**Hand-over after customer visit: micro servo motor**

The customer is a hobby brand that sells online to people who build model aircraft and small robots. It wants a position servo in the middle of its price range, 50,000 a year. Most returns today are stripped gears, burnt motors and torn leads, and some units arrive with a broken mounting ear.

It has to drop into brackets that users already own:
- panel opening 23.4 x 12.4 mm, two M2 screws 28.4 mm apart on the centre line
- output axis on that line, 6.1 mm from the midpoint between the screws
- horns with a 20-tooth spline, 4.9 mm over the teeth, held by an M2 screw
- at most 36 mm long over the ears, 20 mm deep below the mounting face and 12 mm high above it, shaft included

Performance:
- 120 degrees of travel, 460 degrees a second unloaded at 8.4 V
- 0.14 N m rated, which is 1.4 kg on a 10 mm horn; 0.54 N m at stall, at 8.4 V
- no more than 2 degrees of free play at the horn
- mass 12 g without the lead

Supply is 4.8 to 8.4 V. The command is the usual servo pulse, on a three-wire lead at least 240 mm long with a 2.54 mm plug.

Use and abuse:
- -10 to 50 C, IP42
- a jammed horn for one minute must not burn it
- running into the end of its travel at full torque must not break it
- a 20 N pull on the lead must not reach the electrical joints
- an ear must take a 100 N knock

The maker builds small drives. It has turning, milling, gear hobbing, grinding, heat treatment, stamping, plastics and metal-powder moulding, and electronics assembly. Die casters, rubber moulders and the usual catalogue suppliers are close by.

**Design reasoning**

**What the numbers ask for**

The bracket sets the body: 23 x 12 mm in plan leaves 0.2 mm a side in the opening. The output axis is then only 5.4 mm from the end face, so no wheel on it can be much over 9 mm across.

The worst load is stall with a 10 mm horn: freshly greased, 0.67 N m at the shaft and 67 N sideways at the horn. An output wheel of 4.35 mm pitch radius then sees 0.67 / 0.00435 = 154 N at its teeth. Rated load is about a fifth of that.

**Upright motor, and a case in three layers**

The largest motor that leaves a wall in a 12 mm body is 10 mm across. Laid flat, a 12 mm long motor with its bush and pinion takes 14.4 mm of the 21 mm inside, and an 8 mm feedback potentiometer beside it no longer fits. It would also need a right-angle mesh. So the motor stands upright at the end away from the output, with its shaft parallel to all the others.

Gears lie above a deck; motor, potentiometer and board lie below it. A tub with a lid would need that deck as a loose plate, which adds its own position error to every mesh. I make the deck part of a middle case and close it with a cover above and below. All three are injection moulded in PA6-GF30. Aluminium would carry heat better but weighs about twice as much for the same volume.

**Five meshes to reach 372:1**

The motor is a coreless brushed type, 10 x 12 mm, 41,000 rpm at 8.4 V. Behind the bridge and lead it gives 3.0 mN m at stall.

With four meshes, the motor driving the main pin's large wheel directly, the ratio is about 141:1. That gives 3.0 mN m x 141 x 0.6 = 0.25 N m, about half the target. A small extra gear on its own pin beside the motor adds 29:11. The train becomes 11:29, 11:56, 15:42, 14:43 and 9:29, or 372:1. Stall torque is then 3.0 mN m x 372 x 0.48 = 0.54 N m nearly dry, and 0.67 N m at 60% efficiency when greased.

At 460 degrees a second the motor turns at 28,500 rpm. It still has 30% of its stall torque there, about 0.16 N m at the horn.

**Teeth that do not strip**

On the last mesh, 154 N over a 2.9 mm face at module 0.3 is 177 MPa before any tooth-form factor. That rules out nylon, so the gears are steel. Tooth form and notch raise it about 4.5 times, to 800 MPa; hardened 420 yields at about 1,200 MPa.

Each compound gear is one piece of case-hardened 16MnCr5. The fast meshes need module 0.15, finer than our finest hob, and the pinions stand directly against their wheels, where a hob has no run-out. At 50,000 a year metal injection moulding solves both. The bores are reamed before hardening because they are too small to grind.

Flank pressure on the last mesh is √(56.5 N/mm x 115 GPa / (π x 0.352 mm)) = 2,420 MPa at stall and 1,110 MPa at rated load. Stall is for short bursts only, but even case-hardened flanks take only about 2,400 MPa in rare peaks, and hardened 420 takes less. The last mesh needs a wider face; a harder output wheel alone would not do.

The 1.2 mm main pin sees at most 164 N x 5.0 x 1.7 / 6.7 / 0.17 mm³ = 1,220 MPa, and hardened bearing steel yields at about 1,700 MPa. Its moulded seat in the cover sees 122 N / (1.2 x 1.85 mm) = 55 MPa; stall tests must show that it does not creep open.

**Keeping the fine meshes together**

The module 0.15 teeth overlap by only 0.30 mm, so the centres may not wander. One half of the middle case's mould forms the seats of the lower bearing, both pins, the motor's bush and the potentiometer's pilot. Each seat must lie in a 0.04 mm zone. That is closer than ordinary moulding, so the mould's pins are corrected after first shots.

**The output and its bearings**

The output wheel, journal and spline are one piece of hardened stainless 420, since the spline is exposed. It runs in a 5 x 8 x 2 ball bearing in the top cover. A separate stainless shaft below it runs in a 2 x 6 x 2.3 bearing in the deck, carries the third gear and turns the potentiometer. A plain nylon bush at the top would see 209 N / (5 x 2 mm) = 21 MPa and wear into play.

The 209 N is an upper estimate for stall: 115 N from the teeth plus 94 N from the horn. The bearing's static rating is 120 N, so its static safety is 120 / 209 = 0.57; handbooks accept 0.5 for a ball bearing that need not run quietly. At its rating the 0.8 mm balls leave dents of a ten-thousandth of their diameter, and dents grow with the square of the load: (209 / 120)² x 0.00008 mm = 0.0002 mm, far too little to show as play at the horn. A 9 mm bearing would leave only 0.8 mm of wall at the end face, so the outside stays at 8 mm. At rated load the bearing carries 44 N.

The wheel keeps only 14 of its 29 teeth. The ends of that sector meet a lug in the cover 80 degrees each way, beyond the 60 degrees of use and inside the potentiometer's 220 degree track. Contact is 156 N on about 1.4 mm², or 112 MPa. Moist PA6-GF30 breaks at about 110 MPa, and the running motor adds impact, so the lug needs more contact area or a steel insert.

**Feedback, current and heat**

A clearance of 0.005 mm at the potentiometer's flat would lose 2 x 0.005 / 0.69 rad, or 0.8 degree. The shaft's flat is therefore ground to sit 0.02 mm tight in the plastic rotor.

At stall the winding takes 1.6² x 4.9 = 12.5 W. After 0.5 s the controller falls back to 28% duty, which is 1 W and still holds the rated torque.

**Lead and seals**

The lead is 270 mm long and soldered to the board. It leaves at the bottom of a slot, under a hard insert that the case screws drive 0.3 mm into its insulation. An O-ring on the journal, squeezed 20%, closes the shaft. Lapped lips close most of the two seams.

**Assembly and service**

1. Press the lower bearing and both pins into the middle case.
2. From below, fit the potentiometer, the board, and the motor with its pinion. The pinion passes through the hole for the motor's bush.
3. From above, fit the output shaft, then the second, first, third and fourth gears, then the output wheel, bonded to the shaft. Grease the train.
4. Fit the top cover with its O-ring and bearing.
5. Fit the bottom cover with the lead insert, and drive four 1.2 x 20 screws from below. They reach 3.6 mm into the top cover.

The bonded wheel shuts the gears in, so the service part is a whole servo.

**Check against the brief**

- Bracket and horn: met; body 23 x 12 mm, holes 28.4 mm apart, output axis 6.1 mm from their midpoint, 20-tooth spline 4.9 mm across, M2 thread.
- Size: met; 32.4 mm over the ears, 17.3 mm below the mounting face, 10.4 mm above.
- Mass 12 g: missed, about 13.3 g without lead and plug (motor 4.4, case 3.6, gears and output 3.4, screws 0.8, the rest 1.1). Steel gears and four long screws are the price of strength. Before the moulds are ordered, the customer must say whether 13.3 g will do.
- Travel: met, 120 degrees with 20 degrees spare each way.
- Speed: to be tested; the motor's figures allow it.
- Rated torque: flank life of the output wheel at 1,110 MPa to be worked out; winding temperature at 50 C to be tested.
- Stall torque: to be tested once the last mesh is widened; the motor reaches it by its figures, but nearly dry with nothing to spare. The upper bearing sees up to 209 N, above its static rating of 120 N, when a 10 mm horn pulls the worst way. Repeated stalls on such a horn must show that the bearing still turns freely and has gained no play.
- Free play: about 1.35 degrees with every centre open by 0.06 mm; to be tested.
- Lead: met, 270 mm. Supply from 4.8 to 8.4 V and command: to be tested on the programmed board.
- End stop: missed by the sum above; to be tested once the lug is changed.
- One-minute jam, 20 N lead pull, IP42 and cold start: to be tested.
- Ear: not shown; a knock at its tip gives 100 N x 4.8 mm / 5.05 mm³ = 95 MPa at the root, too near the plastic's 110 MPa before notch and impact. The lip's groove also thins the end wall behind it to about 0.45 mm. Both must be thickened, then tested.
- Price: not costed. The corrected moulds and ground output parts are the items to watch.

design.py (build123d, millimetres) builds the pieces and their assembly, and ends with product, the parts list, where each made piece names the folder of its shop programs. Its other words: bodies: what moves as one, the first standing still; joins: how the copies of a body hold; joints: a tree, each at 0 in the pose drawn; couples: gears, screws, belts and cables; cables: drawn only; order: each copy with the way it comes from, and how far; show: about six seconds of the product at work; yearly: how many are made in a year; spec: the ratings, loads, sizes and flows of such a product; drives: what moves each axis; tools: tool points with their payload; tolerances: datums, sizes and fits that matter, by piece. Part 1 of 2:

FILE: design.py
"""Micro servo, 12 g: three-part moulded case, five metal gear meshes, two ball bearings."""

import math
from collections import namedtuple

from build123d import *


# ---- Ratings at 8.4 V: degrees, N m, degrees a second
TRAVEL, RATED_TORQUE, STALL_TORQUE, SPEED = 120, 0.14, 0.54, 460

# ---- Case, outside
LENGTH, WIDTH, HEIGHT, CORNER = 23, 12, 24.3, 0.8
LOWER_SEAM, UPPER_SEAM = 7.5, 17.3  # the case is widest at the lower seam
DRAFT = 0.5
TAB_SPAN, TAB_THICK, TAB_CORNER, TAB_ROOT = 32.4, 1.6, 0.5, 0.3
TAB_HOLE, TAB_PITCH = 2.2, 28.4  # micro servo mounting, two 2 mm screws
BEVEL_X, BEVEL_DROP = 9.8, 0.85
CREASE_X, SHOULDER_X, SHOULDER_DIP, SHOULDER_END = -1.2, -2.8, 0.15, 21.7
EDGE, TAB_EDGE = 0.25, 0.15
FACET_Y, FACET_DROP = 5.3, 0.35  # narrow facet along both top edges
BLOCK_TOP, BLOCK_END, BLOCK_WIDTH, BLOCK_FOOT_END, BLOCK_FOOT_WIDTH = 24.4, -9.7, 10.6, -10.8, 11.1
BLOCK_RIM, BLOCK_EDGE, PANEL_DEPTH = 0.6, 0.15, 0.1
RIB_WIDTH, RIB_END = 0.7, 1.0  # the rib fades into the top at its end
DIMPLE_X, DIMPLE_D, DIMPLE_DEPTH, PIP_D, PIP_PIT = -5.2, 2.6, 0.2, 0.9, 0.45
RING_D, RING_HEIGHT, RING_EDGE, SPLINE_HOLE = 7.4, 0.25, 0.15, 5.3
STEP_X, STEP_Y, STEP_HEIGHT = 9.0, 3.5, 0.9  # the corners step back for the screw heads

# ---- Case, inside
WALL, FLOOR, RIB, INNER_FILLET = 1.0, 0.9, 0.8, 0.3
LIP_INSET, LIP_HEIGHT, LIP_PLAY, LIP_X, LIP_Y = 0.5, 0.6, 0.05, 8.2, 2.8
SCREW_X, SCREW_Y, SCREW_BOSS = 10.2, 4.7, 1.45
SCREW_D, SCREW_LENGTH, SCREW_HEAD, SCREW_HEAD_HEIGHT = 1.2, 20, 2.2, 0.85
SCREW_HOLE, SCREW_PILOT, PILOT_DEPTH, CORED_DEPTH = 1.4, 1.0, 4.1, 5.7  # the pilots at the output end core its thick corners
DECK_UNDER, DECK_TOP, ROOF, ROOF_STEP_X = 13.1, 14.35, 23.2, 3.0
WHEEL_ROOM, TIP_ROOM = 4.5, 0.2  # from the output axis to the end wall, and round the other wheels' tips
POST_D, FUNNEL, LEAD_IN = 2.2, 0.3, 0.15
BEARING_FIT, PIN_FIT = (0.03, 0.08), (0.01, 0.04)  # tight on the diameter: the round, and its three flats
SEAT_POSITION = 0.04  # the zone in which each seat of a pin, bearing or bush lies

# ---- Gear train
# Each compound gear is one piece of steel. The finest hob is module 0.3, so all gears are metal injection moulded
# Teeth, pins and stem run in a synthetic lithium grease with molybdenum disulphide, NLGI 1, for -40 to 120 C.
Gear = namedtuple("Gear", "module teeth shift tip root backlash")  # backlash: off each tooth's thickness
FAST_BACKLASH, SLOW_BACKLASH, PRESSURE_ANGLE = 0.02, 0.012, 20
MOTOR_PINION, FIRST_WHEEL = Gear(0.15, 11, 0.45, 2.06, 1.36, FAST_BACKLASH), Gear(0.15, 29, -0.45, 4.54, 3.82, FAST_BACKLASH)
FIRST_PINION, SECOND_WHEEL = MOTOR_PINION, Gear(0.15, 56, -0.45, 8.58, 7.86, FAST_BACKLASH)
SECOND_PINION, THIRD_WHEEL = Gear(0.2, 15, 0.4, 3.56, 2.58, FAST_BACKLASH), Gear(0.2, 42, -0.4, 8.68, 7.7, FAST_BACKLASH)
THIRD_PINION, FOURTH_WHEEL = Gear(0.2, 14, 0.5, 3.4, 2.48, SLOW_BACKLASH), Gear(0.2, 43, -0.5, 8.8, 7.86, SLOW_BACKLASH)
FOURTH_PINION, OUTPUT_WHEEL = Gear(0.3, 9, 0.5, 3.55, 2.22, SLOW_BACKLASH), Gear(0.3, 29, -0.5, 9.04, 7.64, SLOW_BACKLASH)
OUTPUT_X, MOTOR_X = 6.1, -5.55
MAIN_PIN_D, MAIN_PIN_LENGTH, MAIN_PIN_Z = 1.2, 11, 12.4
FIRST_PIN_D, FIRST_PIN_LENGTH, FIRST_PIN_Z = 0.8, 7, 13.35
RUNNING_PLAY, SLIDE_FIT, SLIP = 0.015, 0.01, 0.02  # on the diameter: gears on their pins, journals and pins in their seats, bonded seats
END_PLAY, HUB, TOOTH_CHAMFER, BORE_CHAMFER = 0.05, 0.1, 0.08, 0.08  # end play at each thrust face; each pinion ends in a plain hub
FIRST_FACE, SECOND_FACE, THIRD_FACE, FOURTH_FACE, OUTPUT_FACE, MOTOR_FACE = 0.6, 0.5, 0.7, 1.3, 2.9, 1.6
SECOND_Z = DECK_TOP + 0.25  # undersides of the wheels; each gap is 0.15 or more over the float of the two wheels that face it
THIRD_Z = FIRST_Z = SECOND_Z + SECOND_FACE + 0.35
FOURTH_Z = THIRD_Z + THIRD_FACE + 0.4
OUTPUT_Z = FOURTH_Z + FOURTH_FACE + 0.25
FIRST_FOOT, FIRST_TOP = SECOND_Z - HUB, FIRST_Z + FIRST_FACE
MOTOR_PINION_Z = FIRST_TOP + 0.25 - MOTOR_FACE

# ---- Output: the wheel and its spline are one piece, shut in under the upper bearing; the shaft below it carries no drive torque
SPLINE_TEETH, SPLINE_ROOT, SPLINE_LAND = 20, 4.15, 0.1  # 20-tooth micro servo spline
SPLINE_D, SPLINE_TOP, SPLINE_CHAMFER = 4.9, 27.7, 0.2
HORN_THREAD, HORN_THREAD_DEPTH, HORN_DRILL, HORN_DRILL_DEPTH = 2, 4, 1.6, 5  # M2 horn screw
COUNTERSINK_D, COUNTERSINK_ANGLE = 3.2, 120
Bearing = namedtuple("Bearing", "bore outside width")
UPPER_BEARING, LOWER_BEARING = Bearing(5, 8, 2), Bearing(2, 6, 2.3)  # MR85 and 692
# Each outer ring is pressed home before its journal slides in. A pull on the horn goes to the upper bearing, a push through the shaft's collar to the lower one.
SHOULDER_D, SHOULDER_HEIGHT, OUTPUT_FLOAT = 5.7, 0.15, 0.1
UPPER_BEARING_Z, LOWER_BEARING_Z = OUTPUT_Z + OUTPUT_FACE + SHOULDER_HEIGHT + OUTPUT_FLOAT, DECK_TOP - LOWER_BEARING.width
SEAL_CORD, SEAL_GROOVE, SEAL_ROOM, JOURNAL_TOP = 0.7, 6.1, 0.85, 24.05  # O-ring on the journal, squeezed 20%
SEAL_Z = UPPER_BEARING_Z + UPPER_BEARING.width
THIRD_BORE, STEM_Z, STEM_TOP, COLLAR_D, COLLAR_FILLET = 1.8, 9.0, 21.5, 2.5, 0.1  # the third gear turns on the stem and rests on the collar
STEM_D, UPPER_JOURNAL, LOWER_JOURNAL = THIRD_BORE - RUNNING_PLAY, UPPER_BEARING.bore - SLIDE_FIT, LOWER_BEARING.bore - SLIDE_FIT
STEM_FLAT, STEM_FLAT_LENGTH, POT_FLAT, POT_FLAT_LENGTH = 0.6, 1.2, 0.7, 2.5
POT_GRIP, POT_GRIP_BAND = 0.02, 0.005  # the shaft's lower flat is ground so much higher than the flat of the potentiometer's D hole, plus or minus
SECTOR_TEETH, STOP_TRAVEL = 14, 80  # the output wheel keeps these teeth; its end teeth meet a lug in the cover 80 degrees each way
CORING_D, CORING_WIDTH, CORING_DEPTH = 4.0, 0.9, 1.8
STOP_LAND, STOP_SLANT, RELIEF_D, RELIEF_FILLET = 0.22, 12, 6.2, 0.5  # the end faces follow the end teeth's flanks

# ---- Motor, potentiometer and board
MOTOR_D, MOTOR_LENGTH, MOTOR_SHAFT, MOTOR_FLAT = 10, 12, 0.8, 0.3
MOTOR_BUSH_D, MOTOR_BUSH_HEIGHT, POCKET_PLAY = 3, 0.8, 0.05
MOTOR_TAB_ANGLE, MOTOR_TAB_Z, MOTOR_TAB_LENGTH = 20, 0.8, 0.6  # two solder tabs in the side of the brush cap
MOTOR_Z = DECK_UNDER - MOTOR_LENGTH
POT_SIZE, POT_HEIGHT, POT_ROTOR_D, POT_PILOT_D, POT_PILOT_HEIGHT = 8, 2.5, 3, 4.6, 0.6
POT_LUG_X, POT_LUG_PITCH, POT_LUG_DROP, POT_RIBS = -5.2, 2, 3.4, (2.8, 5.5)
POT_TOP = LOWER_BEARING_Z - RIB
POT_Z = POT_TOP - POT_HEIGHT
BOARD_BACK, BOARD_FRONT, BOARD_WIDTH, BOARD_THICK, BOARD_Z = -1.6, 8.5, 9.4, 0.6, 5.85
BOARD_BAY, BOARD_PLAY, BOARD_LEDGE = MOTOR_D / 2 + 0.25, 0.15, 4.1  # the board's back edge follows the motor
POT_PADS, POT_PAD_HOLE = [(OUTPUT_X + POT_LUG_X, k * POT_LUG_PITCH) for k in (-1, 0, 1)], 0.8  # ground, wiper, 3.3 V
MOTOR_PADS, LEAD_PADS, WIRE_HOLE = [(6.6, -3.55), (1.3, -3.55)], [(7.35, k * 1.7) for k in (-1, 0, 1)], 0.7

# ---- Lead
WIRE_D, LEAD_Z, MOTOR_WIRE_D = 1.2, FLOOR + 0.6, 0.7
GROMMET_WIDTH, GROMMET_WEDGE = 5.2, 3  # at the seam; degrees a side, so that the mould shuts off in the slot
GROMMET_BACK, GROMMET_KEYS, GROMMET_PLAY, LEAD_SQUEEZE = 9.6, 6.2, 0.04, 0.3
PLUG_AT = (8.5, 10.5)
PLUG_LENGTH, PLUG_WIDTH, PLUG_THICK, PLUG_PITCH, PLUG_ENTRY = 14, 7.8, 2.6, 2.54, 3  # three-way servo plug
CONTACT_LENGTH, CONTACT_SIZE, POST = 10, 1.6, 0.64  # sockets for the square posts of a 2.54 pin header

UP = (Align.CENTER, Align.CENTER, Align.MIN)
DOWN = (Align.CENTER, Align.CENTER, Align.MAX)
FORWARD = (Align.MIN, Align.CENTER, Align.CENTER)
WAYS = (-1, 0, 1)
CORNERS = [(1, 1), (-1, 1), (-1, -1), (1, -1)]
SCREWS = [(sx * SCREW_X, sy * SCREW_Y) for sx, sy in CORNERS]

MAIN_CENTRES, FIRST_CENTRES, MOTOR_CENTRES = (
    small.module * (small.teeth + large.teeth) / 2 for small, large in ((FOURTH_PINION, OUTPUT_WHEEL), (FIRST_PINION, SECOND_WHEEL), (MOTOR_PINION, FIRST_WHEEL)))
OUTPUT, MOTOR = (OUTPUT_X, 0), (MOTOR_X, 0)
MAIN_PIN = (round(OUTPUT_X - MAIN_CENTRES, 3), 0)
_span = MAIN_PIN[0] - MOTOR_X
_along = (MOTOR_CENTRES**2 - FIRST_CENTRES**2 + _span**2) / (2 * _span)
FIRST_PIN = (MOTOR_X + _along, math.sqrt(MOTOR_CENTRES**2 - _along**2))


def level(z):
    """A sketch plane that looks up."""
    return Plane.XY.offset(z)


def under(z):
    """A sketch plane that looks down."""
    return Plane((0, 0, z), x_dir=(1, 0, 0), z_dir=(0, 0, -1))


def lean(z):
    """How far the drafted outside stands back at height z."""
    return abs(z - LOWER_SEAM) * math.tan(math.radians(DRAFT))


def polar(radius, angle):
    return radius * math.cos(math.radians(angle)), radius * math.sin(math.radians(angle))


def heading(start, end):
    return math.degrees(math.atan2(end[1] - start[1], end[0] - start[0]))


def drafted(plan, wide, narrow, rounded=0):
    """A prism of the plan, true to size at height wide, drafted toward height narrow and rounded there."""
    with BuildPart() as prism:
        extrude(level(wide) * plan, amount=narrow - wide)
        walls = [face for face in prism.faces() if abs(face.normal_at().Z) < 0.5]
        draft(walls, level(wide) if narrow > wide else under(wide), DRAFT)
        if rounded:
            fillet(prism.edges().group_by(Axis.Z)[-1 if narrow > wide else 0], rounded)
    return prism.part


# ================================================================ sketches
def outline(z, inset=0):
    """The case's plan at height z."""
    back = lean(z) + inset
    with BuildSketch() as plan:
        RectangleRounded(LENGTH - 2 * back, WIDTH - 2 * back, max(CORNER - back, 0.1))
    return plan.sketch


def room(z):
    """The plan inside the walls, less the four screw bosses."""
    with BuildSketch() as plan:
        Rectangle(LENGTH - 2 * (lean(z) + WALL), WIDTH - 2 * (lean(z) + WALL))
        with Locations([(sx * (SCREW_X - SCREW_BOSS + 2), sy * (SCREW_Y - SCREW_BOSS + 2)) for sx, sy in CORNERS]):
            RectangleRounded(4, 4, SCREW_BOSS, mode=Mode.SUBTRACT)
    return plan.sketch


def gear_room():
    with BuildSketch() as plan:
        with Locations(OUTPUT):
            Circle(OUTPUT_WHEEL.tip / 2 + TIP_ROOM)
            Rectangle(2 * WHEEL_ROOM, WIDTH, mode=Mode.INTERSECT)
        with Locations(FIRST_PIN):
            Circle(FIRST_WHEEL.tip / 2 + TIP_ROOM)
        add(room(UPPER_SEAM))
    return plan.sketch


def motor_plan(play=0):
    with BuildSketch() as plan:
        with Locations(MOTOR):
            Circle(MOTOR_D / 2 + play)
    return plan.sketch


def wall_ribs(inner):
    """Two ribs on each side wall, from y = inner outward."""
    with BuildSketch() as plan:
        with Locations([(x, side * (inner + WIDTH / 2 - LIP_INSET) / 2) for x in POT_RIBS for side in (-1, 1)]):
            Rectangle(RIB, WIDTH / 2 - LIP_INSET - inner)
    return plan.sketch


def lips(z, play=0, ends=(-1, 1)):
    """The lapped seam: the inner half of each wall between the screw bosses."""
    with BuildSketch() as plan:
        Rectangle(2 * (LIP_X + play), WIDTH)
        with Locations([(end * LENGTH / 4, 0) for end in ends]):
            Rectangle(LENGTH / 2, 2 * (LIP_Y + play))
        add(outline(z, LIP_INSET - play), mode=Mode.INTERSECT)
    return plan.sketch


def d_section(diameter, flat):
    """A round with one flat, which faces +x."""
    with BuildSketch() as plan:
        Circle(diameter / 2)
        with Locations((flat, 0)):
            Rectangle(diameter, diameter, align=(Align.MIN, Align.CENTER), mode=Mode.SUBTRACT)
    return plan.sketch


def press_seat(diameter, fit):
    """A light press, with three flats that yield and still grip where the hole comes out large."""
    press, crush = fit
    with BuildSketch() as plan:
        Circle((diameter - press) / 2)
        RegularPolygon((diameter - crush) / 2, 3, major_radius=False, mode=Mode.INTERSECT)
    return plan.sketch


def stop_face(turn=0):
    """The sector's end face on the +y side, with the wheel turned by so much: its corner at the tooth's tip, and its way outward."""
    tooth = 180 - (SECTOR_TEETH - 1) * 180 / OUTPUT_WHEEL.teeth + turn
    return Vector(polar(OUTPUT_WHEEL.tip / 2, tooth - math.degrees(STOP_LAND / OUTPUT_WHEEL.tip))), Vector(polar(1, tooth + STOP_SLANT))


def between_stops(turn, inner_d, beyond):
    """The room toward +x between that face and its mirror image, from a diameter to so far beyond the teeth."""
    corner, way = stop_face(turn)
    near, far = corner - 2 * way, corner + beyond * way
    with BuildSketch() as plan:
        Polygon((0, 0), (near.X, -near.Y), (far.X, -far.Y), (OUTPUT_WHEEL.tip / 2 + beyond, -far.Y), (OUTPUT_WHEEL.tip / 2 + beyond, far.Y), (far.X, far.Y), (near.X, near.Y), align=None)
        Circle(inner_d / 2, mode=Mode.SUBTRACT)
    return plan.sketch


def teeth(gear):
    """Involute outline with a tooth on +x, and a full radius in each root."""
    alpha = math.radians(PRESSURE_ANGLE)
    pitch, tip, root = gear.module * gear.teeth / 2, gear.tip / 2, gear.root / 2
    base = pitch * math.cos(alpha)
    start = max(base, root + 0.35 * gear.module)
    thickness = gear.module * (math.pi / 2 + 2 * gear.shift * math.tan(alpha)) - gear.backlash
    first, last = (math.sqrt((r / base) ** 2 - 1) for r in (start, tip))
    rolls = [first + (last - first) * (k / 5) ** 0.7 for k in range(6)]
    flank = [(base * math.hypot(1, t), math.degrees(thickness / (2 * pitch) + math.tan(alpha) - alpha - t + math.atan(t))) for t in rolls]
    step, foot, crest = 360 / gear.teeth, flank[0][1], flank[-1][1]
    with BuildLine() as tooth:
        for side in (-1, 1):
            Spline([polar(r, side * a) for r, a in flank])
        CenterArc((0, 0), tip, -crest, 2 * crest)
        Spline(polar(start, foot), polar(root, step / 2), polar(start, step - foot), tangents=(polar(-1, foot), polar(1, step - foot)), tangent_scalars=(1.5, 1.5))
    with BuildSketch() as plan:
        make_face([edge.rotate(Axis.Z, k * step) for k in range(gear.teeth) for edge in tooth.edges()])
    return plan.sketch


def spline_corners():
    """V-shaped teeth with a land at tip and root."""
    step = 360 / SPLINE_TEETH
    tip, root = (math.degrees(SPLINE_LAND / d) for d in (SPLINE_D, SPLINE_ROOT))
    tooth = [(SPLINE_ROOT, root - step / 2), (SPLINE_D, -tip), (SPLINE_D, tip), (SPLINE_ROOT, step / 2 - root)]
    return [polar(d / 2, k * step + angle) for k in range(SPLINE_TEETH) for d, angle in tooth]


# ================================================================ case
def lead_slot(back, play=0):
    """A wedge through the wall, from x = back outward, with a key on each side that slides in the cheeks."""
    head, floor = GROMMET_WIDTH / 2 - play, FLOOR + play
    foot = head - (LOWER_SEAM - floor) * math.tan(math.radians(GROMMET_WEDGE))
    with BuildPart() as slot:
        with BuildSketch(Plane.YZ.offset(back)):
            Polygon((-foot, floor), (foot, floor), (head, LOWER_SEAM), (-head, LOWER_SEAM), align=None)
        extrude(amount=LENGTH / 2)
        with BuildSketch(mode=Mode.PRIVATE) as keys:
            with Locations((GROMMET_BACK + play, 0)):
                Rectangle(LENGTH / 2 - WALL - GROMMET_BACK - 2 * play, GROMMET_KEYS - 2 * play, align=(Align.MIN, Align.CENTER))
        add(drafted(keys.sketch, LOWER_SEAM, floor))
    return slot.part


def make_top_cover():
    end, back = LENGTH / 2, lean(UPPER_SEAM)
    block_x, panel = (BLOCK_END + SHOULDER_X) / 2, BLOCK_TOP - PANEL_DEPTH
    with BuildPart() as hollow:  # the gear room follows the shoulders and rises into the block
        add(drafted(gear_room(), UPPER_SEAM, ROOF))
        with BuildSketch(Plane.XZ):
            Polygon((-end, 0), (end, 0), (end, UPPER_BEARING_Z), (ROOF_STEP_X + 0.1, UPPER_BEARING_Z), (ROOF_STEP_X, ROOF), (SHOULDER_X, ROOF), (-end, SHOULDER_END - WALL), align=None)
        extrude(amount=WIDTH, both=True, mode=Mode.INTERSECT)
        with Locations((*OUTPUT, UPPER_BEARING_Z)):  # boss of the upper bearing
            Cylinder(UPPER_BEARING.outside / 2 + RIB, ROOF - UPPER_BEARING_Z, align=UP, mode=Mode.SUBTRACT)
        with BuildSketch(level(SHOULDER_END - WALL)):
            with Locations((BLOCK_END + WALL, 0)):
                RectangleRounded(-BLOCK_END - WALL, BLOCK_WIDTH - 2 * WALL, WALL, align=(Align.MIN, Align.CENTER))
        extrude(amount=ROOF - SHOULDER_END + WALL, taper=DRAFT)
    with BuildPart() as cover:
        add(drafted(outline(UPPER_SEAM), UPPER_SEAM, HEIGHT + WALL))
        with BuildSketch(Plane.XZ):
            Polygon((-end, 0), (end, 0), (end, HEIGHT - BEVEL_DROP), (BEVEL_X, HEIGHT), (CREASE_X, HEIGHT), (SHOULDER_X, HEIGHT - SHOULDER_DIP), (-end, SHOULDER_END), align=None)
        extrude(amount=WIDTH, both=True, mode=Mode.INTERSECT)
        fillet([e for e in cover.edges() if e.bounding_box().min.Z > SHOULDER_END - 0.1 and (abs(e.center().Y) > 1 or abs(e.center().X) > end - 1)], EDGE)
        with BuildSketch(Plane.YZ):
            Polygon((FACET_Y, HEIGHT), (WIDTH / 2, HEIGHT - FACET_DROP), (WIDTH / 2, HEIGHT), align=None)
            mirror(about=Plane.YZ)
        extrude(amount=LENGTH, both=True, mode=Mode.SUBTRACT)
        with BuildSketch(Plane.YZ.offset(BEVEL_X)):  # the facets run on down the bevel
            Polygon((FACET_Y, HEIGHT), (WIDTH / 2, HEIGHT - FACET_DROP), (WIDTH / 2, HEIGHT), align=None)
            mirror(about=Plane.YZ)
        extrude(amount=2 * (end - BEVEL_X), dir=(end - BEVEL_X, 0, -BEVEL_DROP), mode=Mode.SUBTRACT)
        # raised block with its centre rib, a rim round its shallow panel, and a dimple with a pip
        with BuildPart() as block:
            with BuildSketch(level(SHOULDER_END - EDGE)):
                with Locations((BLOCK_FOOT_END, 0)):
                    RectangleRounded(CREASE_X - BLOCK_FOOT_END, BLOCK_FOOT_WIDTH, EDGE, align=(Align.MIN, Align.CENTER))
            with BuildSketch(level(BLOCK_TOP)):
                with Locations((block_x, 0)):
                    RectangleRounded(SHOULDER_X - BLOCK_END, BLOCK_WIDTH, EDGE)
            loft(ruled=True)
            fillet(block.edges().group_by(Axis.Z)[-1], BLOCK_EDGE)
        with BuildSketch(Plane.XZ):
            Polygon((SHOULDER_X - BLOCK_RIM / 2, HEIGHT - WALL / 2), (RIB_END, HEIGHT - WALL / 2), (RIB_END, HEIGHT), (CREASE_X, BLOCK_TOP), (SHOULDER_X - BLOCK_RIM / 2, BLOCK_TOP), align=None)
        extrude(amount=RIB_WIDTH / 2, both=True)
        with BuildSketch(level(BLOCK_TOP)):
            with Locations((block_x, 0)):
                RectangleRounded(SHOULDER_X - BLOCK_END - 2 * BLOCK_RIM, BLOCK_WIDTH - 2 * BLOCK_RIM, TAB_EDGE)
        extrude(amount=-PANEL_DEPTH, mode=Mode.SUBTRACT)
        with Locations((DIMPLE_X, 0, panel)):
            Cone(DIMPLE_D / 2 - DIMPLE_DEPTH / 2, DIMPLE_D / 2, DIMPLE_DEPTH, align=DOWN, mode=Mode.SUBTRACT)
            Cylinder(PIP_D / 2, DIMPLE_DEPTH, align=DOWN)
            Cone(PIP_PIT / 4, PIP_PIT / 2, DIMPLE_DEPTH / 2, align=DOWN, mode=Mode.SUBTRACT)
        with Locations((*OUTPUT, HEIGHT)):
            Cylinder(RING_D / 2, RING_HEIGHT, align=UP)
        fillet(cover.edges().group_by(Axis.Z)[-1], RING_EDGE)
        # mounting tabs
        with BuildPart() as tabs:
            with BuildSketch(level(UPPER_SEAM)):
                RectangleRounded(TAB_SPAN, WIDTH - 2 * back, TAB_CORNER)
            extrude(amount=TAB_THICK, taper=DRAFT)
            with Locations((-TAB_PITCH / 2, 0, UPPER_SEAM), (TAB_PITCH / 2, 0, UPPER_SEAM)):
                Cylinder(TAB_HOLE / 2, TAB_THICK, align=UP, mode=Mode.SUBTRACT)
            chamfer(tabs.edges().group_by(Axis.Z)[-1], TAB_EDGE)
        with BuildSketch(Plane.XZ):  # radius at the tabs' roots
            with Locations((end - lean(UPPER_SEAM + TAB_THICK) + TAB_ROOT, UPPER_SEAM + TAB_THICK + TAB_ROOT)):
                Rectangle(WALL, TAB_THICK, align=(Align.MAX, Align.MAX))
                Circle(TAB_ROOT + 0.01, mode=Mode.SUBTRACT)
            mirror(about=Plane.YZ)
        extrude(amount=WIDTH / 2 - CORNER, both=True)
        add(hollow.part, mode=Mode.SUBTRACT)
        extrude(level(UPPER_SEAM) * lips(UPPER_SEAM, LIP_PLAY), amount=LIP_HEIGHT + 0.1, mode=Mode.SUBTRACT)
        # boss of the main pin, and the lug that stops the output wheel both ways
        with Locations((*MAIN_PIN, UPPER_BEARING_Z)):
            Cylinder(MAIN_PIN_D / 2 + WALL, ROOF - UPPER_BEARING_Z, align=UP)
        lug_z = OUTPUT_Z + LEAD_IN
        extrude(Pos(*OUTPUT, lug_z) * between_stops(-STOP_TRAVEL, UPPER_BEARING.outside + 2 * SLIP, WALL / 2), amount=UPPER_BEARING_Z - lug_z)
        # post for the first gear's pin, above the fourth wheel; a finger on its rib reaches down and keeps the first gear on its pin
        post_z, (pin_x, pin_y) = OUTPUT_Z + END_PLAY, FIRST_PIN
        with Locations((*FIRST_PIN, post_z)):
            Cone(POST_D / 2, POST_D / 2 + 0.05, ROOF - post_z, align=UP)
        with BuildSketch(mode=Mode.PRIVATE) as rib:
            with Locations(FIRST_PIN):
                Rectangle(RIB + 0.1, BLOCK_WIDTH / 2 - LEAD_IN - pin_y, align=(Align.CENTER, Align.MIN))
        add(drafted(rib.sketch, ROOF, post_z))
        with Locations((pin_x, pin_y + FIRST_WHEEL.root / 2 - LEAD_IN, post_z)):
            Box(RIB, WALL, post_z - FIRST_TOP - 2 * END_PLAY, align=(Align.CENTER, Align.MAX, Align.MAX))
        # blind seats of both pins, each with a funnel
        for at, diameter, mouth, tip in ((MAIN_PIN, MAIN_PIN_D, UPPER_BEARING_Z, MAIN_PIN_Z + MAIN_PIN_LENGTH), (FIRST_PIN, FIRST_PIN_D, post_z, FIRST_PIN_Z + FIRST_PIN_LENGTH)):
            with Locations((*at, mouth)):
                Cylinder((diameter + SLIDE_FIT) / 2, tip + LEAD_IN - mouth, align=UP, mode=Mode.SUBTRACT)
                Cone(FIRST_PIN_D / 2 + FUNNEL + END_PLAY, diameter / 2, FUNNEL, align=UP, mode=Mode.SUBTRACT)
        # bearing pocket, and the O-ring's groove above it
        extrude(Pos(*OUTPUT, UPPER_BEARING_Z) * press_seat(UPPER_BEARING.outside, BEARING_FIT), amount=UPPER_BEARING.width, mode=Mode.SUBTRACT)
        with Locations((*OUTPUT, UPPER_BEARING_Z)):
            Cone(UPPER_BEARING.outside / 2 + SLIP, UPPER_BEARING.outside / 2 - BEARING_FIT[1], FUNNEL, align=UP, mode=Mode.SUBTRACT)
            Cylinder(SEAL_GROOVE / 2, UPPER_BEARING.width + SEAL_ROOM, align=UP, mode=Mode.SUBTRACT)
            Cylinder(SPLINE_HOLE / 2, HEIGHT, align=UP, mode=Mode.SUBTRACT)
        with Locations((*OUTPUT, SEAL_Z)):
            Cone(SEAL_GROOVE / 2 + LEAD_IN, SEAL_GROOVE / 2, LEAD_IN, align=UP, mode=Mode.SUBTRACT)
        for x, y in SCREWS:
            with Locations((x, y, UPPER_SEAM)):
                Cylinder(SCREW_PILOT / 2, CORED_DEPTH if x > 0 else PILOT_DEPTH, align=UP, mode=Mode.SUBTRACT)
    return cover.part


def make_middle_case():
    boss_r, lip_room = LOWER_BEARING.outside / 2 + RIB, LOWER_SEAM + LIP_HEIGHT + 0.1
    with BuildPart() as wiring:  # the room of the potentiometer, behind a partition
        with BuildSketch(mode=Mode.PRIVATE) as plan:
            add(room(LOWER_SEAM))
            add(motor_plan(WALL - POCKET_PLAY), mode=Mode.SUBTRACT)
            with Locations((MOTOR_X + MOTOR_D / 2 - LEAD_IN, 0)):
                Rectangle(LENGTH, WIDTH, align=(Align.MIN, Align.CENTER), mode=Mode.INTERSECT)
            fillet(plan.vertices().group_by(Axis.X)[0], WALL / 2)
        add(drafted(plan.sketch, LOWER_SEAM, DECK_UNDER, INNER_FILLET))
        # bosses of the lower bearing and the main pin, tied to the partition and the walls
        with BuildSketch(level(DECK_UNDER)):
            with Locations(OUTPUT):
                Circle(boss_r)
                Rectangle(LENGTH / 2, MAIN_PIN_D + 2 * RIB, align=(Align.MAX, Align.CENTER))
                Rectangle(LENGTH, RIB)
            with Locations((POT_RIBS[1], 0)):
                Rectangle(RIB, WIDTH)
        extrude(amount=POT_TOP - DECK_UNDER, mode=Mode.SUBTRACT)
    with BuildPart() as ribs:  # they key the potentiometer and hold the board down
        add([drafted(plan, DECK_UNDER, BOARD_Z + BOARD_THICK + BOARD_PLAY) for plan in wall_ribs(POT_SIZE / 2 + SLIP).faces()])
        with Locations((0, WIDTH / 2, lip_room), (0, -WIDTH / 2, lip_room)):
            Box(LENGTH, 2 * (WALL + 2 * LIP_PLAY), lip_room, align=DOWN, mode=Mode.SUBTRACT)
        chamfer([e for e in ribs.edges().filter_by(Axis.X).group_by(Axis.Z)[0] if abs(e.center().Y) < BOARD_WIDTH / 2], FUNNEL)
    with BuildPart() as case:
        add(drafted(outline(LOWER_SEAM), LOWER_SEAM, UPPER_SEAM))
        # gear deck with its thrust pads, and upper lip
        extrude(level(UPPER_SEAM) * lips(UPPER_SEAM), amount=LIP_HEIGHT)
        add(drafted(gear_room(), UPPER_SEAM + LIP_HEIGHT, DECK_TOP), mode=Mode.SUBTRACT)
        pins = ((MAIN_PIN, MAIN_PIN_D, MAIN_PIN_Z, SECOND_Z - END_PLAY), (FIRST_PIN, FIRST_PIN_D, FIRST_PIN_Z, FIRST_FOOT - END_PLAY))
        for at, diameter, _, pad in pins:
            with Locations((*at, DECK_TOP)):
                Cylinder(diameter / 2 + WALL / 2, pad - DECK_TOP, align=UP)
        # motor pocket, wiring room and the recess for the lower lip
        add(drafted(motor_plan(POCKET_PLAY + lean(DECK_UNDER)), LOWER_SEAM, DECK_UNDER, INNER_FILLET), mode=Mode.SUBTRACT)
        add(wiring.part, mode=Mode.SUBTRACT)
        extrude(level(LOWER_SEAM) * lips(LOWER_SEAM, LIP_PLAY, ends=(-1,)), amount=lip_room - LOWER_SEAM, mode=Mode.SUBTRACT)
        add(ribs.part)
        # One half of the mould forms all that sets the gears' centres: the seats of the lower bearing, the potentiometer's pilot, both pins and the motor's bush
        extrude(Pos(*OUTPUT, LOWER_BEARING_Z) * press_seat(LOWER_BEARING.outside, BEARING_FIT), amount=LOWER_BEARING.width, mode=Mode.SUBTRACT)
        with Locations((*OUTPUT, DECK_TOP)):
            Cone(LOWER_BEARING.outside / 2 - BEARING_FIT[1], LOWER_BEARING.outside / 2 + LEAD_IN, FUNNEL, align=DOWN, mode=Mode.SUBTRACT)
        with Locations((*OUTPUT, POT_TOP)):
            Cylinder((POT_PILOT_D + SLIP) / 2, RIB, align=UP, mode=Mode.SUBTRACT)
            Cone(POT_PILOT_D / 2 + LEAD_IN, POT_PILOT_D / 2, LEAD_IN, align=UP, mode=Mode.SUBTRACT)
        for at, diameter, foot, pad in pins:
            extrude(Pos(*at, foot) * press_seat(diameter, PIN_FIT), amount=pad - foot, mode=Mode.SUBTRACT)
            with Locations((*at, pad)):
                Cone(diameter / 2 - PIN_FIT[1], diameter / 2 + BORE_CHAMFER, LEAD_IN, align=DOWN, mode=Mode.SUBTRACT)
        extrude(Pos(*MOTOR, DECK_UNDER) * press_seat(MOTOR_BUSH_D, PIN_FIT), amount=DECK_TOP - DECK_UNDER, mode=Mode.SUBTRACT)
        with Locations((*MOTOR, DECK_UNDER)):
            Cone(MOTOR_BUSH_D / 2 + LEAD_IN, MOTOR_BUSH_D / 2 - PIN_FIT[1], LEAD_IN, align=UP, mode=Mode.SUBTRACT)
        with Locations([(*at, LOWER_SEAM) for at in SCREWS]):
            Cylinder(SCREW_HOLE / 2, UPPER_SEAM - LOWER_SEAM, align=UP, mode=Mode.SUBTRACT)
    return case.part


def make_bottom_cover():
    cheek_x = SCREW_X - SCREW_BOSS
    with BuildPart() as cover:
        add(drafted(outline(LOWER_SEAM), LOWER_SEAM, 0))
        fillet(cover.edges().group_by(Axis.Z)[0], EDGE)
        with BuildSketch():
            with Locations([(sx * (STEP_X + 2), sy * (STEP_Y + 2)) for sx, sy in CORNERS]):
                RectangleRounded(4, 4, SCREW_HEAD / 2)
        extrude(amount=STEP_HEIGHT, mode=Mode.SUBTRACT)
        # lip, and the room for the board and the motor's lower end
        extrude(level(LOWER_SEAM) * lips(LOWER_SEAM, ends=(-1,)), amount=LIP_HEIGHT)
        with BuildSketch(mode=Mode.PRIVATE) as tray:
            add(room(LOWER_SEAM))
            with Locations((cheek_x, 0)):
                Rectangle(LENGTH, WIDTH, align=(Align.MIN, Align.CENTER), mode=Mode.SUBTRACT)
        add(drafted(tray.sketch, LOWER_SEAM + LIP_HEIGHT, FLOOR, INNER_FILLET), mode=Mode.SUBTRACT)
        add(drafted(motor_plan(2.5 * POCKET_PLAY), LOWER_SEAM + LIP_HEIGHT, FLOOR, INNER_FILLET), mode=Mode.SUBTRACT)
        # ledges under the board's edges
        add([drafted(plan, FLOOR, BOARD_Z - BOARD_PLAY) for plan in wall_ribs(BOARD_LEDGE).faces()])
        # slot for the lead and its grommet
        add(lead_slot(cheek_x - WALL), mode=Mode.SUBTRACT)
        with Locations(SCREWS):
            Cylinder(SCREW_HOLE / 2, LOWER_SEAM, align=UP, mode=Mode.SUBTRACT)
    return cover.part


def make_lead_grommet():
    """A hard strain relief: the case screws drive it down, through the middle case, onto the lead."""
    with BuildPart() as grommet:
        add(lead_slot(GROMMET_BACK + WALL / 2, GROMMET_PLAY))
        add(drafted(outline(LOWER_SEAM), LOWER_SEAM, 0), mode=Mode.INTERSECT)
        # the notch straddles the lead, and a ridge across it bites into the insulation against the floor of the slot
        with BuildSketch(Plane.YZ):
            with Locations((0, LEAD_Z)):
                SlotOverall(3 * WIRE_D, WIRE_D)
                Rectangle(3 * WIRE_D, WIRE_D, align=(Align.CENTER, Align.MAX))
        extrude(amount=LENGTH, mode=Mode.SUBTRACT)
        with BuildSketch(Plane.XZ):
            with Locations((LENGTH / 2 - WALL + RIB / 4, FLOOR + WIRE_D - LEAD_SQUEEZE)):
                RectangleRounded(RIB, WIRE_D, LEAD_IN, align=(Align.CENTER, Align.MIN))
        extrude(amount=1.5 * WIRE_D + LEAD_IN, both=True)
    return grommet.part


# ================================================================ gears
# The bores are too small to grind: they are reamed before hardening instead of honed after it
FIRST_BORE, MAIN_BORE = FIRST_PIN_D + RUNNING_PLAY, MAIN_PIN_D + RUNNING_PLAY


def pinion(gear, length):
    """Teeth from z = 0, chamfered at the top, where the next wheel slides into mesh."""
    with BuildPart() as part:
        extrude(teeth(gear), amount=length)
        with Locations((0, 0, length)):
            Cone(gear.tip / 2 - TOOTH_CHAMFER + length, gear.tip / 2 - TOOTH_CHAMFER, length, align=DOWN, mode=Mode.INTERSECT)
    return part.part


def compound_gear(wheel, face, its_pinion, length, bore):
    """The wheel stands on z = 0, and the pinion's hub ends at z = length."""
    with BuildPart() as gear:
        extrude(teeth(wheel), amount=face)
        add(pinion(its_pinion, length - HUB))
        Cylinder(its_pinion.root / 2 - 0.01, length, align=UP)
        Cylinder(bore / 2, length, align=UP, mode=Mode.SUBTRACT)
        Cone(bore / 2 + BORE_CHAMFER, bore / 2, BORE_CHAMFER, align=UP, mode=Mode.SUBTRACT)
        with Locations((0, 0, length)):
            Cone(bore / 2, bore / 2 + BORE_CHAMFER, BORE_CHAMFER, align=DOWN, mode=Mode.SUBTRACT)
    return gear.part


def make_first_gear():
    return compound_gear(FIRST_WHEEL, FIRST_FACE, FIRST_PINION, FIRST_TOP - FIRST_FOOT, FIRST_BORE)


def make_second_gear():
    return compound_gear(SECOND_WHEEL, SECOND_FACE, SECOND_PINION, FOURTH_Z - END_PLAY - SECOND_Z, MAIN_BORE)


def make_third_gear():
    return compound_gear(THIRD_WHEEL, THIRD_FACE, THIRD_PINION, OUTPUT_Z - END_PLAY - THIRD_Z, THIRD_BORE)


def make_fourth_gear():
    return compound_gear(FOURTH_WHEEL, FOURTH_FACE, FOURTH_PINION, UPPER_BEARING_Z - END_PLAY - FOURTH_Z, MAIN_BORE)


def make_motor_pinion():
    """It slides on the flat of the motor's shaft, down to the flat's end."""
    with BuildPart() as part:
        add(pinion(MOTOR_PINION, MOTOR_FACE))
        extrude(d_section(MOTOR_SHAFT + SLIP, MOTOR_FLAT + SLIP / 2), amount=MOTOR_FACE, mode=Mode.SUBTRACT)
    return part.part


def make_output_wheel():
    """Sector, journal and spline; z = 0 is the underside."""
    shoulder, journal, top, socket = OUTPUT_FACE + SHOULDER_HEIGHT, JOURNAL_TOP - OUTPUT_Z, SPLINE_TOP - OUTPUT_Z, STEM_TOP - OUTPUT_Z
    journal_r, spline_r = UPPER_JOURNAL / 2, SPLINE_D / 2 + 0.01
    sink = (COUNTERSINK_D - HORN_THREAD) / 2 / math.tan(math.radians(COUNTERSINK_ANGLE / 2))
    with BuildPart() as spline:
        with BuildSketch(Plane.XZ):
            Polygon((0, journal), (spline_r, journal), (spline_r, top - SPLINE_CHAMFER), (spline_r - SPLINE_CHAMFER, top), (0, top), align=None)
        revolve(axis=Axis.Z)
        with BuildSketch():
            Polygon(*spline_corners(), align=None)
        extrude(amount=top, mode=Mode.INTERSECT)
    with BuildPart() as wheel:
        extrude(teeth(OUTPUT_WHEEL), amount=OUTPUT_FACE)
        # the teeth that never mesh are left out, which gives the two stop faces
        with BuildSketch() as relief:
            add(between_stops(0, RELIEF_D, WALL))
            fillet([v for v in relief.vertices() if math.hypot(v.X, v.Y) < RELIEF_D / 2 + 0.01 and v.X < 0], RELIEF_FILLET)
        extrude(amount=OUTPUT_FACE, mode=Mode.SUBTRACT)
        # shoulder and journal, with a lead-in for bearing and O-ring
        with BuildSketch(Plane.XZ):
            Polygon((0, 0), (SHOULDER_D / 2, 0), (SHOULDER_D / 2, shoulder), (journal_r, shoulder), (journal_r, journal), (journal_r - LEAD_IN, journal + FUNNEL), (0, journal + FUNNEL), align=None)
        revolve(axis=Axis.Z)
        add(spline.part)
        with BuildSketch(Plane.XZ):
            Polygon(
                (0, top), (COUNTERSINK_D / 2, top), (HORN_THREAD / 2, top - sink), (HORN_THREAD / 2, top - HORN_THREAD_DEPTH), (HORN_DRILL / 2, top - HORN_THREAD_DEPTH),
                (HORN_DRILL / 2, top - HORN_DRILL_DEPTH), (0, top - HORN_DRILL_DEPTH - 0.3), align=None,
            )
        revolve(axis=Axis.Z, mode=Mode.SUBTRACT)
        # socket for the stem, which stands on its floor; the flat at its end faces +x at mid-travel
        extrude(d_section(STEM_D + SLIP, STEM_FLAT + SLIP / 2), amount=socket, mode=Mode.SUBTRACT)
        Cylinder((STEM_D + SLIP) / 2, socket - STEM_FLAT_LENGTH + LEAD_IN, align=UP, mode=Mode.SUBTRACT)
        Cone(STEM_D / 2 + BORE_CHAMFER, STEM_D / 2, LEAD_IN, align=UP, mode=Mode.SUBTRACT)
        # a ring groove in the underside evens out the walls
        with BuildSketch(Plane.XZ) as groove:
            with Locations((CORING_D / 2, 0)):
                Trapezoid(CORING_WIDTH, CORING_DEPTH, 90 - 4 * DRAFT, align=(Align.CENTER, Align.MIN))
            fillet(groove.vertices().group_by(Axis.Y)[-1], INNER_FILLET)
        revolve(axis=Axis.Z, mode=Mode.SUBTRACT)
    return wheel.part


def make_output_shaft():
    """z = 0 is the tip in the potentiometer. Both tips taper past their flats."""
    collar, stem, top = (z - STEM_Z for z in (DECK_TOP, THIRD_Z - END_PLAY, STEM_TOP))
    journal_r, stem_r = LOWER_JOURNAL / 2, STEM_D / 2
    with BuildPart() as shaft:
        with BuildSketch(Plane.XZ) as profile:
            Polygon(
                (0, 0), (POT_FLAT - LEAD_IN, 0), (journal_r, 2 * FUNNEL), (journal_r, collar), (COLLAR_D / 2, collar), (COLLAR_D / 2, stem),
                (stem_r, stem), (stem_r, top - FUNNEL), (STEM_FLAT - LEAD_IN, top), (0, top), align=None,
            )
            fillet([v for v in profile.vertices() if v.X < COLLAR_D / 2 - 0.01 and collar - 0.01 < v.Y < stem + 0.01], COLLAR_FILLET)
        revolve(axis=Axis.Z)
        # flats for the potentiometer and the output wheel, both toward +x at mid-travel
        with Locations((POT_FLAT + POT_GRIP, 0, 0)):
            Box(COLLAR_D, COLLAR_D, POT_FLAT_LENGTH, align=(Align.MIN, Align.CENTER, Align.MIN), mode=Mode.SUBTRACT)
        with Locations((STEM_FLAT, 0, top)):
            Box(COLLAR_D, COLLAR_D, STEM_FLAT_LENGTH, align=(Align.MIN, Align.CENTER, Align.MAX), mode=Mode.SUBTRACT)
    return shaft.part


# ================================================================ bought parts
def bearing_ring(bearing, outer):
    section = (bearing.outside - bearing.bore) / 2
    land, race = bearing.bore / 2 + 0.27 * section, bearing.outside / 2 - 0.27 * section
    with BuildPart() as ring:
        if outer:  # with the balls and their cage as one ring, set back from the faces
            Cylinder(bearing.outside / 2, bearing.width, align=UP)
            chamfer(ring.edges().filter_by(GeomType.CIRCLE), 0.1)
            Cylinder(land + 0.02, bearing.width, align=UP, mode=Mode.SUBTRACT)
            with Locations((0, 0, 0), (0, 0, bearing.width)):
                Cylinder(race, 0.4, mode=Mode.SUBTRACT)
        else:
            Cylinder(land, bearing.width, align=UP)
            Cylinder(bearing.bore / 2, bearing.width, align=UP, mode=Mode.SUBTRACT)
            chamfer(ring.edges().filter_by(GeomType.CIRCLE).sort_by(SortBy.RADIUS)[:2], 0.1)
    return ring.part


def make_upper_bearing_outer_ring():
    return bearing_ring(UPPER_BEARING, True)


def make_upper_bearing_inner_ring():
    return bearing_ring(UPPER_BEARING, False)


def make_lower_bearing_outer_ring():
    return bearing_ring(LOWER_BEARING, True)


def make_lower_bearing_inner_ring():
    return bearing_ring(LOWER_BEARING, False)


def make_output_o_ring():
    with BuildPart() as ring:
        Torus((UPPER_BEARING.bore + SEAL_CORD) / 2, SEAL_CORD / 2)
    return ring.part


def pin(diameter, length):
    with BuildPart() as part:
        Cylinder(diameter / 2, length, align=UP)
        chamfer(part.edges().filter_by(GeomType.CIRCLE), diameter / 10)
    return part.part


def make_main_gear_pin():
    return pin(MAIN_PIN_D, MAIN_PIN_LENGTH)


def make_first_gear_pin():
    return pin(FIRST_PIN_D, FIRST_PIN_LENGTH)


def make_motor_can():
    """Can, brush cap and the magnet that stands inside the winding; z = 0 is the cap's back."""
    with BuildPart() as can:
        Cylinder(MOTOR_D / 2, MOTOR_LENGTH, align=UP)
        fillet(can.edges().group_by(Axis.Z)[-1], 0.4)
        with Locations((0, 0, MOTOR_LENGTH)):
            Cylinder(MOTOR_BUSH_D / 2, MOTOR_BUSH_HEIGHT, align=UP)
        with Locations([Location((0, 0, MOTOR_TAB_Z), (0, 0, side * MOTOR_TAB_ANGLE)) for side in (-1, 1)]):
            Box(MOTOR_D / 2 + MOTOR_TAB_LENGTH, 0.8, 0.2, align=FORWARD)
        with BuildSketch(Plane.XZ):
            Polygon((0, 1.2), (4.5, 1.2), (4.5, MOTOR_LENGTH - 0.6), (3.6, MOTOR_LENGTH - 0.6), (3.6, 3.2), (0, 3.2), align=None)
        revolve(axis=Axis.Z, mode=Mode.SUBTRACT)
        with Locations((0, 0, 0.4)):
            Cylinder(MOTOR_SHAFT / 2 + 0.01, MOTOR_LENGTH + MOTOR_BUSH_HEIGHT, align=UP, mode=Mode.SUBTRACT)
    return can.part


def make_motor_rotor():
    """Shaft, commutator and bell winding, in the can's coordinates."""
    seat, shaft_r = MOTOR_PINION_Z - MOTOR_Z, MOTOR_SHAFT / 2
    with BuildPart() as rotor:
        with BuildSketch(Plane.XZ):
            Polygon(
                (0, 0.45), (shaft_r, 0.45), (shaft_r, 1.25), (0.9, 1.25), (0.9, 2.4), (4.3, 2.4), (4.3, MOTOR_LENGTH - 0.9), (3.8, MOTOR_LENGTH - 0.9),
                (3.8, 3.1), (shaft_r, 3.1), (shaft_r, seat + MOTOR_FACE - LEAD_IN), (shaft_r - LEAD_IN, seat + MOTOR_FACE), (0, seat + MOTOR_FACE), align=None,
            )
        revolve(axis=Axis.Z)
        with Locations((MOTOR_FLAT, 0, seat)):
            Box(MOTOR_SHAFT, MOTOR_SHAFT, MOTOR_FACE, align=(Align.MIN, Align.CENTER, Align.MIN), mode=Mode.SUBTRACT)
    return rotor.part


def make_potentiometer_body():
    """z = 0 is the underside; a pilot stands round the rotor, and three solder lugs point down at the square end."""
    with BuildPart() as body:
        with BuildSketch():
            Circle(POT_SIZE / 2)
            Rectangle(POT_SIZE / 2, POT_SIZE, align=(Align.MAX, Align.CENTER))
        extrude(amount=POT_HEIGHT)
        Cylinder(POT_PILOT_D / 2, POT_HEIGHT + POT_PILOT_HEIGHT, align=UP)
        chamfer(body.edges().group_by(Axis.Z)[-1], LEAD_IN)
        with Locations([(POT_LUG_X - 0.15, k * POT_LUG_PITCH, 0.6) for k in WAYS]):
            Box(-POT_LUG_X - POT_SIZE / 2 + 0.5, 0.5, 0.3, align=(Align.MIN, Align.CENTER, Align.MAX))
            Box(0.3, 0.5, 0.6 + POT_LUG_DROP, align=(Align.MIN, Align.CENTER, Align.MAX))
        Cylinder(POT_ROTOR_D / 2 + 0.03, POT_HEIGHT + POT_PILOT_HEIGHT, align=UP, mode=Mode.SUBTRACT)
        with Locations((0, 0, POT_HEIGHT / 2)):
            Cylinder(POT_SIZE / 2 - 0.7, 0.9, mode=Mode.SUBTRACT)
    return body.part


def make_potentiometer_rotor():
    """The plastic D hole is a push fit, so that the feedback has no play."""
    with BuildPart() as rotor:
        Cylinder(POT_ROTOR_D / 2, POT_HEIGHT, align=UP)
        with Locations((0, 0, POT_HEIGHT / 2)):
            Cylinder(POT_SIZE / 2 - 0.9, 0.8)
        extrude(d_section(LOWER_BEARING.bore, POT_FLAT), amount=POT_HEIGHT, mode=Mode.SUBTRACT)
        with Locations((0, 0, POT_HEIGHT)):
            Cone(POT_FLAT - 0.05, LOWER_BEARING.bore / 2 + LEAD_IN, 2 * FUNNEL, align=DOWN, mode=Mode.SUBTRACT)
    return rotor.part


def make_case_screw():
    with BuildPart() as screw:
        Cylinder(SCREW_HEAD / 2, SCREW_HEAD_HEIGHT, align=UP)
        fillet(screw.edges().group_by(Axis.Z)[-1], 0.4)
        with BuildSketch(level(SCREW_HEAD_HEIGHT)):
            Rectangle(1.3, 0.3)
            Rectangle(0.3, 1.3)
        extrude(amount=-0.55, mode=Mode.SUBTRACT)
        Cylinder(SCREW_D / 2, SCREW_LENGTH, align=DOWN)
        chamfer(screw.edges().group_by(Axis.Z)[0], 0.25)
    return screw.part


def make_lead_plug():
    """The wires enter at x = 0, the posts at the far end."""
    with BuildPart() as plug:
        Box(PLUG_LENGTH, PLUG_WIDTH, PLUG_THICK, align=(Align.MIN, Align.CENTER, Align.MIN))
        chamfer(plug.edges().filter_by(Axis.X).group_by(Axis.Z)[0], 0.5)  # keys the plug
        with Locations([(0, way * PLUG_PITCH, PLUG_THICK / 2) for way in WAYS]):
            Box(PLUG_ENTRY + CONTACT_LENGTH, CONTACT_SIZE, CONTACT_SIZE, align=FORWARD, mode=Mode.SUBTRACT)
            Box(PLUG_LENGTH, POST + 0.3, POST + 0.3, align=FORWARD, mode=Mode.SUBTRACT)
        with Locations([(PLUG_LENGTH / 2, way * PLUG_PITCH, PLUG_THICK) for way in WAYS]):  # latch windows
            Box(3, CONTACT_SIZE - 0.2, PLUG_THICK - CONTACT_SIZE, mode=Mode.SUBTRACT)
    return plug.part

def make_plug_contact():
    """Crimp barrel at x = 0, socket for the post at the far end."""
    with BuildPart() as contact:
        Box(CONTACT_LENGTH, CONTACT_SIZE, CONTACT_SIZE, align=FORWARD)
        Box(CONTACT_LENGTH / 4, WIRE_D, WIRE_D, align=FORWARD, mode=Mode.SUBTRACT)
        with Locations((CONTACT_LENGTH / 3, 0)):
            Box(CONTACT_LENGTH, POST, POST, align=FORWARD, mode=Mode.SUBTRACT)
    return contact.part


# ================================================================ control board
def board_outline():
    with BuildSketch() as plan:
        with Locations((BOARD_BACK, 0)):
            Rectangle(BOARD_FRONT - BOARD_BACK, BOARD_WIDTH, align=(Align.MIN, Align.CENTER))
        with Locations(MOTOR):
            Circle(BOARD_BAY, mode=Mode.SUBTRACT)
    return plan.sketch


def make_control_board():
    with BuildPart() as board:
        with BuildSketch():
            add(board_outline())
            with Locations(POT_PADS):
                Circle(POT_PAD_HOLE / 2, mode=Mode.SUBTRACT)
            with Locations(MOTOR_PADS + LEAD_PADS):
                Circle(WIRE_HOLE / 2, mode=Mode.SUBTRACT)
        extrude(amount=BOARD_THICK)
    return board.part


# ================================================================ assembly
def in_mesh(gear, at, turn, mate, mate_at):
    """The angle at which the mate's teeth fall into the gear's gaps."""
    toward = heading(at, mate_at)
    return toward + 180 - (180 - (toward - turn) * gear.teeth) / mate.teeth


def place(at, z, turn=0):
    return Location((*at, z), (0, 0, turn))


FOURTH_TURN = in_mesh(OUTPUT_WHEEL, OUTPUT, 0, FOURTH_PINION, MAIN_PIN)
THIRD_TURN = in_mesh(FOURTH_WHEEL, MAIN_PIN, FOURTH_TURN, THIRD_PINION, OUTPUT)
SECOND_TURN = in_mesh(THIRD_WHEEL, OUTPUT, THIRD_TURN, SECOND_PINION, MAIN_PIN)
FIRST_TURN = in_mesh(SECOND_WHEEL, MAIN_PIN, SECOND_TURN, FIRST_PINION, FIRST_PIN)
MOTOR_TURN = in_mesh(FIRST_WHEEL, FIRST_PIN, FIRST_TURN, MOTOR_PINION, MOTOR)

if __name__ == "__main__":
    case_screw, plug_contact = make_case_screw(), make_plug_contact()
    assembly = Compound(children=[
        Location() * make_middle_case(),  # Middle case-1
        Location() * make_top_cover(),  # Top cover-1
        Location() * make_bottom_cover(),  # Bottom cover-1
        Location() * make_lead_grommet(),  # Lead grommet-1
        *[Location((*at, STEP_HEIGHT), (180, 0, 0)) * case_screw for at in SCREWS],  # Case screw
        place(OUTPUT, STEM_Z) * make_output_shaft(),  # Output shaft-1
        place(OUTPUT, OUTPUT_Z) * make_output_wheel(),  # Output wheel-1
        place(OUTPUT, UPPER_BEARING_Z) * make_upper_bearing_outer_ring(),  # Upper bearing outer ring-1
        place(OUTPUT, UPPER_BEARING_Z) * make_upper_bearing_inner_ring(),  # Upper bearing inner ring-1
        place(OUTPUT, SEAL_Z + SEAL_ROOM / 2) * make_output_o_ring(),  # Output O-ring-1
        place(OUTPUT, LOWER_BEARING_Z) * make_lower_bearing_outer_ring(),  # Lower bearing outer ring-1
        place(OUTPUT, LOWER_BEARING_Z) * make_lower_bearing_inner_ring(),  # Lower bearing inner ring-1
        place(MAIN_PIN, MAIN_PIN_Z) * make_main_gear_pin(),  # Main gear pin-1
        place(FIRST_PIN, FIRST_PIN_Z) * make_first_gear_pin(),  # First gear pin-1
        place(MAIN_PIN, FOURTH_Z, FOURTH_TURN) * make_fourth_gear(),  # Fourth gear-1
        place(OUTPUT, THIRD_Z, THIRD_TURN) * make_third_gear(),  # Third gear-1
        place(MAIN_PIN, SECOND_Z, SECOND_TURN) * make_second_gear(),  # Second gear-1
        place(FIRST_PIN, FIRST_TOP, FIRST_TURN) * Rot(180, 0, 0) * make_first_gear(),  # First gear-1
        place(MOTOR, MOTOR_PINION_Z, MOTOR_TURN) * make_motor_pinion(),  # Motor pinion-1
        place(MOTOR, MOTOR_Z) * make_motor_can(),  # Motor can-1
        place(MOTOR, MOTOR_Z, MOTOR_TURN) * make_motor_rotor(),  # Motor rotor-1
        place(OUTPUT, POT_Z) * make_potentiometer_body(),  # Potentiometer body-1
        place(OUTPUT, POT_Z) * make_potentiometer_rotor(),  # Potentiometer rotor-1
        place((0, 0), BOARD_Z) * make_control_board(),  # Control board-1
        place(PLUG_AT, 0, 180) * make_lead_plug(),  # Lead plug-1
        *[place(PLUG_AT, 0, 180) * Pos(PLUG_ENTRY, way * PLUG_PITCH, PLUG_THICK / 2) * plug_contact for way in WAYS],  # Plug contact
    ])


def lead_wire(way, finish):
    """One wire of the flat lead; way: -1, 0 or 1 across it. Stations: place, direction, rise, spacing of the wires."""
    plug_x, plug_y = PLUG_AT
    stations = [
        ((GROMMET_BACK, 0, LEAD_Z), 0, 0, WIRE_D), ((LENGTH / 2, 0, LEAD_Z), 0, 0, WIRE_D),
        ((15.2, -0.2, 3.1), -4, 0.6, WIRE_D), ((19.5, 0, 4.0), 10, -0.15, WIRE_D), ((24, 5.3, 1.4), 90, -0.3, WIRE_D), ((18.6, plug_y, WIRE_D / 2), 180, 0, WIRE_D),
        *[((plug_x - inside, plug_y, PLUG_THICK / 2), 180, 0, PLUG_PITCH) for inside in (0, PLUG_ENTRY + CONTACT_LENGTH / 4)],
    ]
    through = [["case", [*LEAD_PADS[way + 1], BOARD_Z], [0, 0, -1]]]
    for (x, y, z), direction, rise, spacing in stations:
        aside = polar(way * spacing, direction + 90)
        through.append(["case", [x + aside[0], y + aside[1], z], [*polar(1, direction), rise]])
    return {"d": WIRE_D, "finish": finish, "through": through}


def motor_wire(side, pad, finish):
    x, y = polar(MOTOR_D / 2 + MOTOR_TAB_LENGTH, side * MOTOR_TAB_ANGLE)
    return {"d": MOTOR_WIRE_D, "finish": finish, "through": [["case", [MOTOR_X + x, y, MOTOR_Z + MOTOR_TAB_Z], [1, 0, 0]], ["case", [*pad, BOARD_Z], [0, 0, 1]]]}


def hinge(name, at, z):
    return {"name": name, "type": "hinge", "on": "case", "moves": name, "at": [*at, z], "axis": [0, 0, 1]}


def mesh(follows, drive, small, large, between):
    return {"follows": follows, "drive": drive, "ratio": -large.teeth / small.teeth, "between": between}


def from_above(*copies, travel=15):
    return {"put": list(copies), "from": [0, 0, 1], "travel": travel}


def from_below(*copies, travel=20):
    return {"put": list(copies), "from": [0, 0, -1], "travel": travel}


CASE_PLASTIC = {"material": "PA6-GF30", "finish": "#2e2e30 plastic"}
GEAR_STEEL = {"material": "case-hardening steel 16MnCr5", "finish": "steel"}
STAINLESS = {"material": "stainless steel 420", "finish": "stainless steel"}
MOTOR_NAME = "coreless brushed DC motor 10 x 12, 0.8 D shaft, 8.4 V, 41000 rpm, 4.9 ohm, stall 1.7 A and 3.2 mN m"
LEAD_NAME = "servo lead 270 with three-way plug, 2.54 pitch, 8.4 V 3 A supply and signal"
POT_NAME = "rotary potentiometer 5k, 8 mm, 220 degrees, hollow rotor for a 2 mm D shaft"
UPPER_BEARING_NAME, LOWER_BEARING_NAME = "ball bearing MR85 5x8x2", "ball bearing 692 2x6x2.3"

product = {
    "name": "Micro servo, 12 g, metal gears",
    "yearly": 50000,
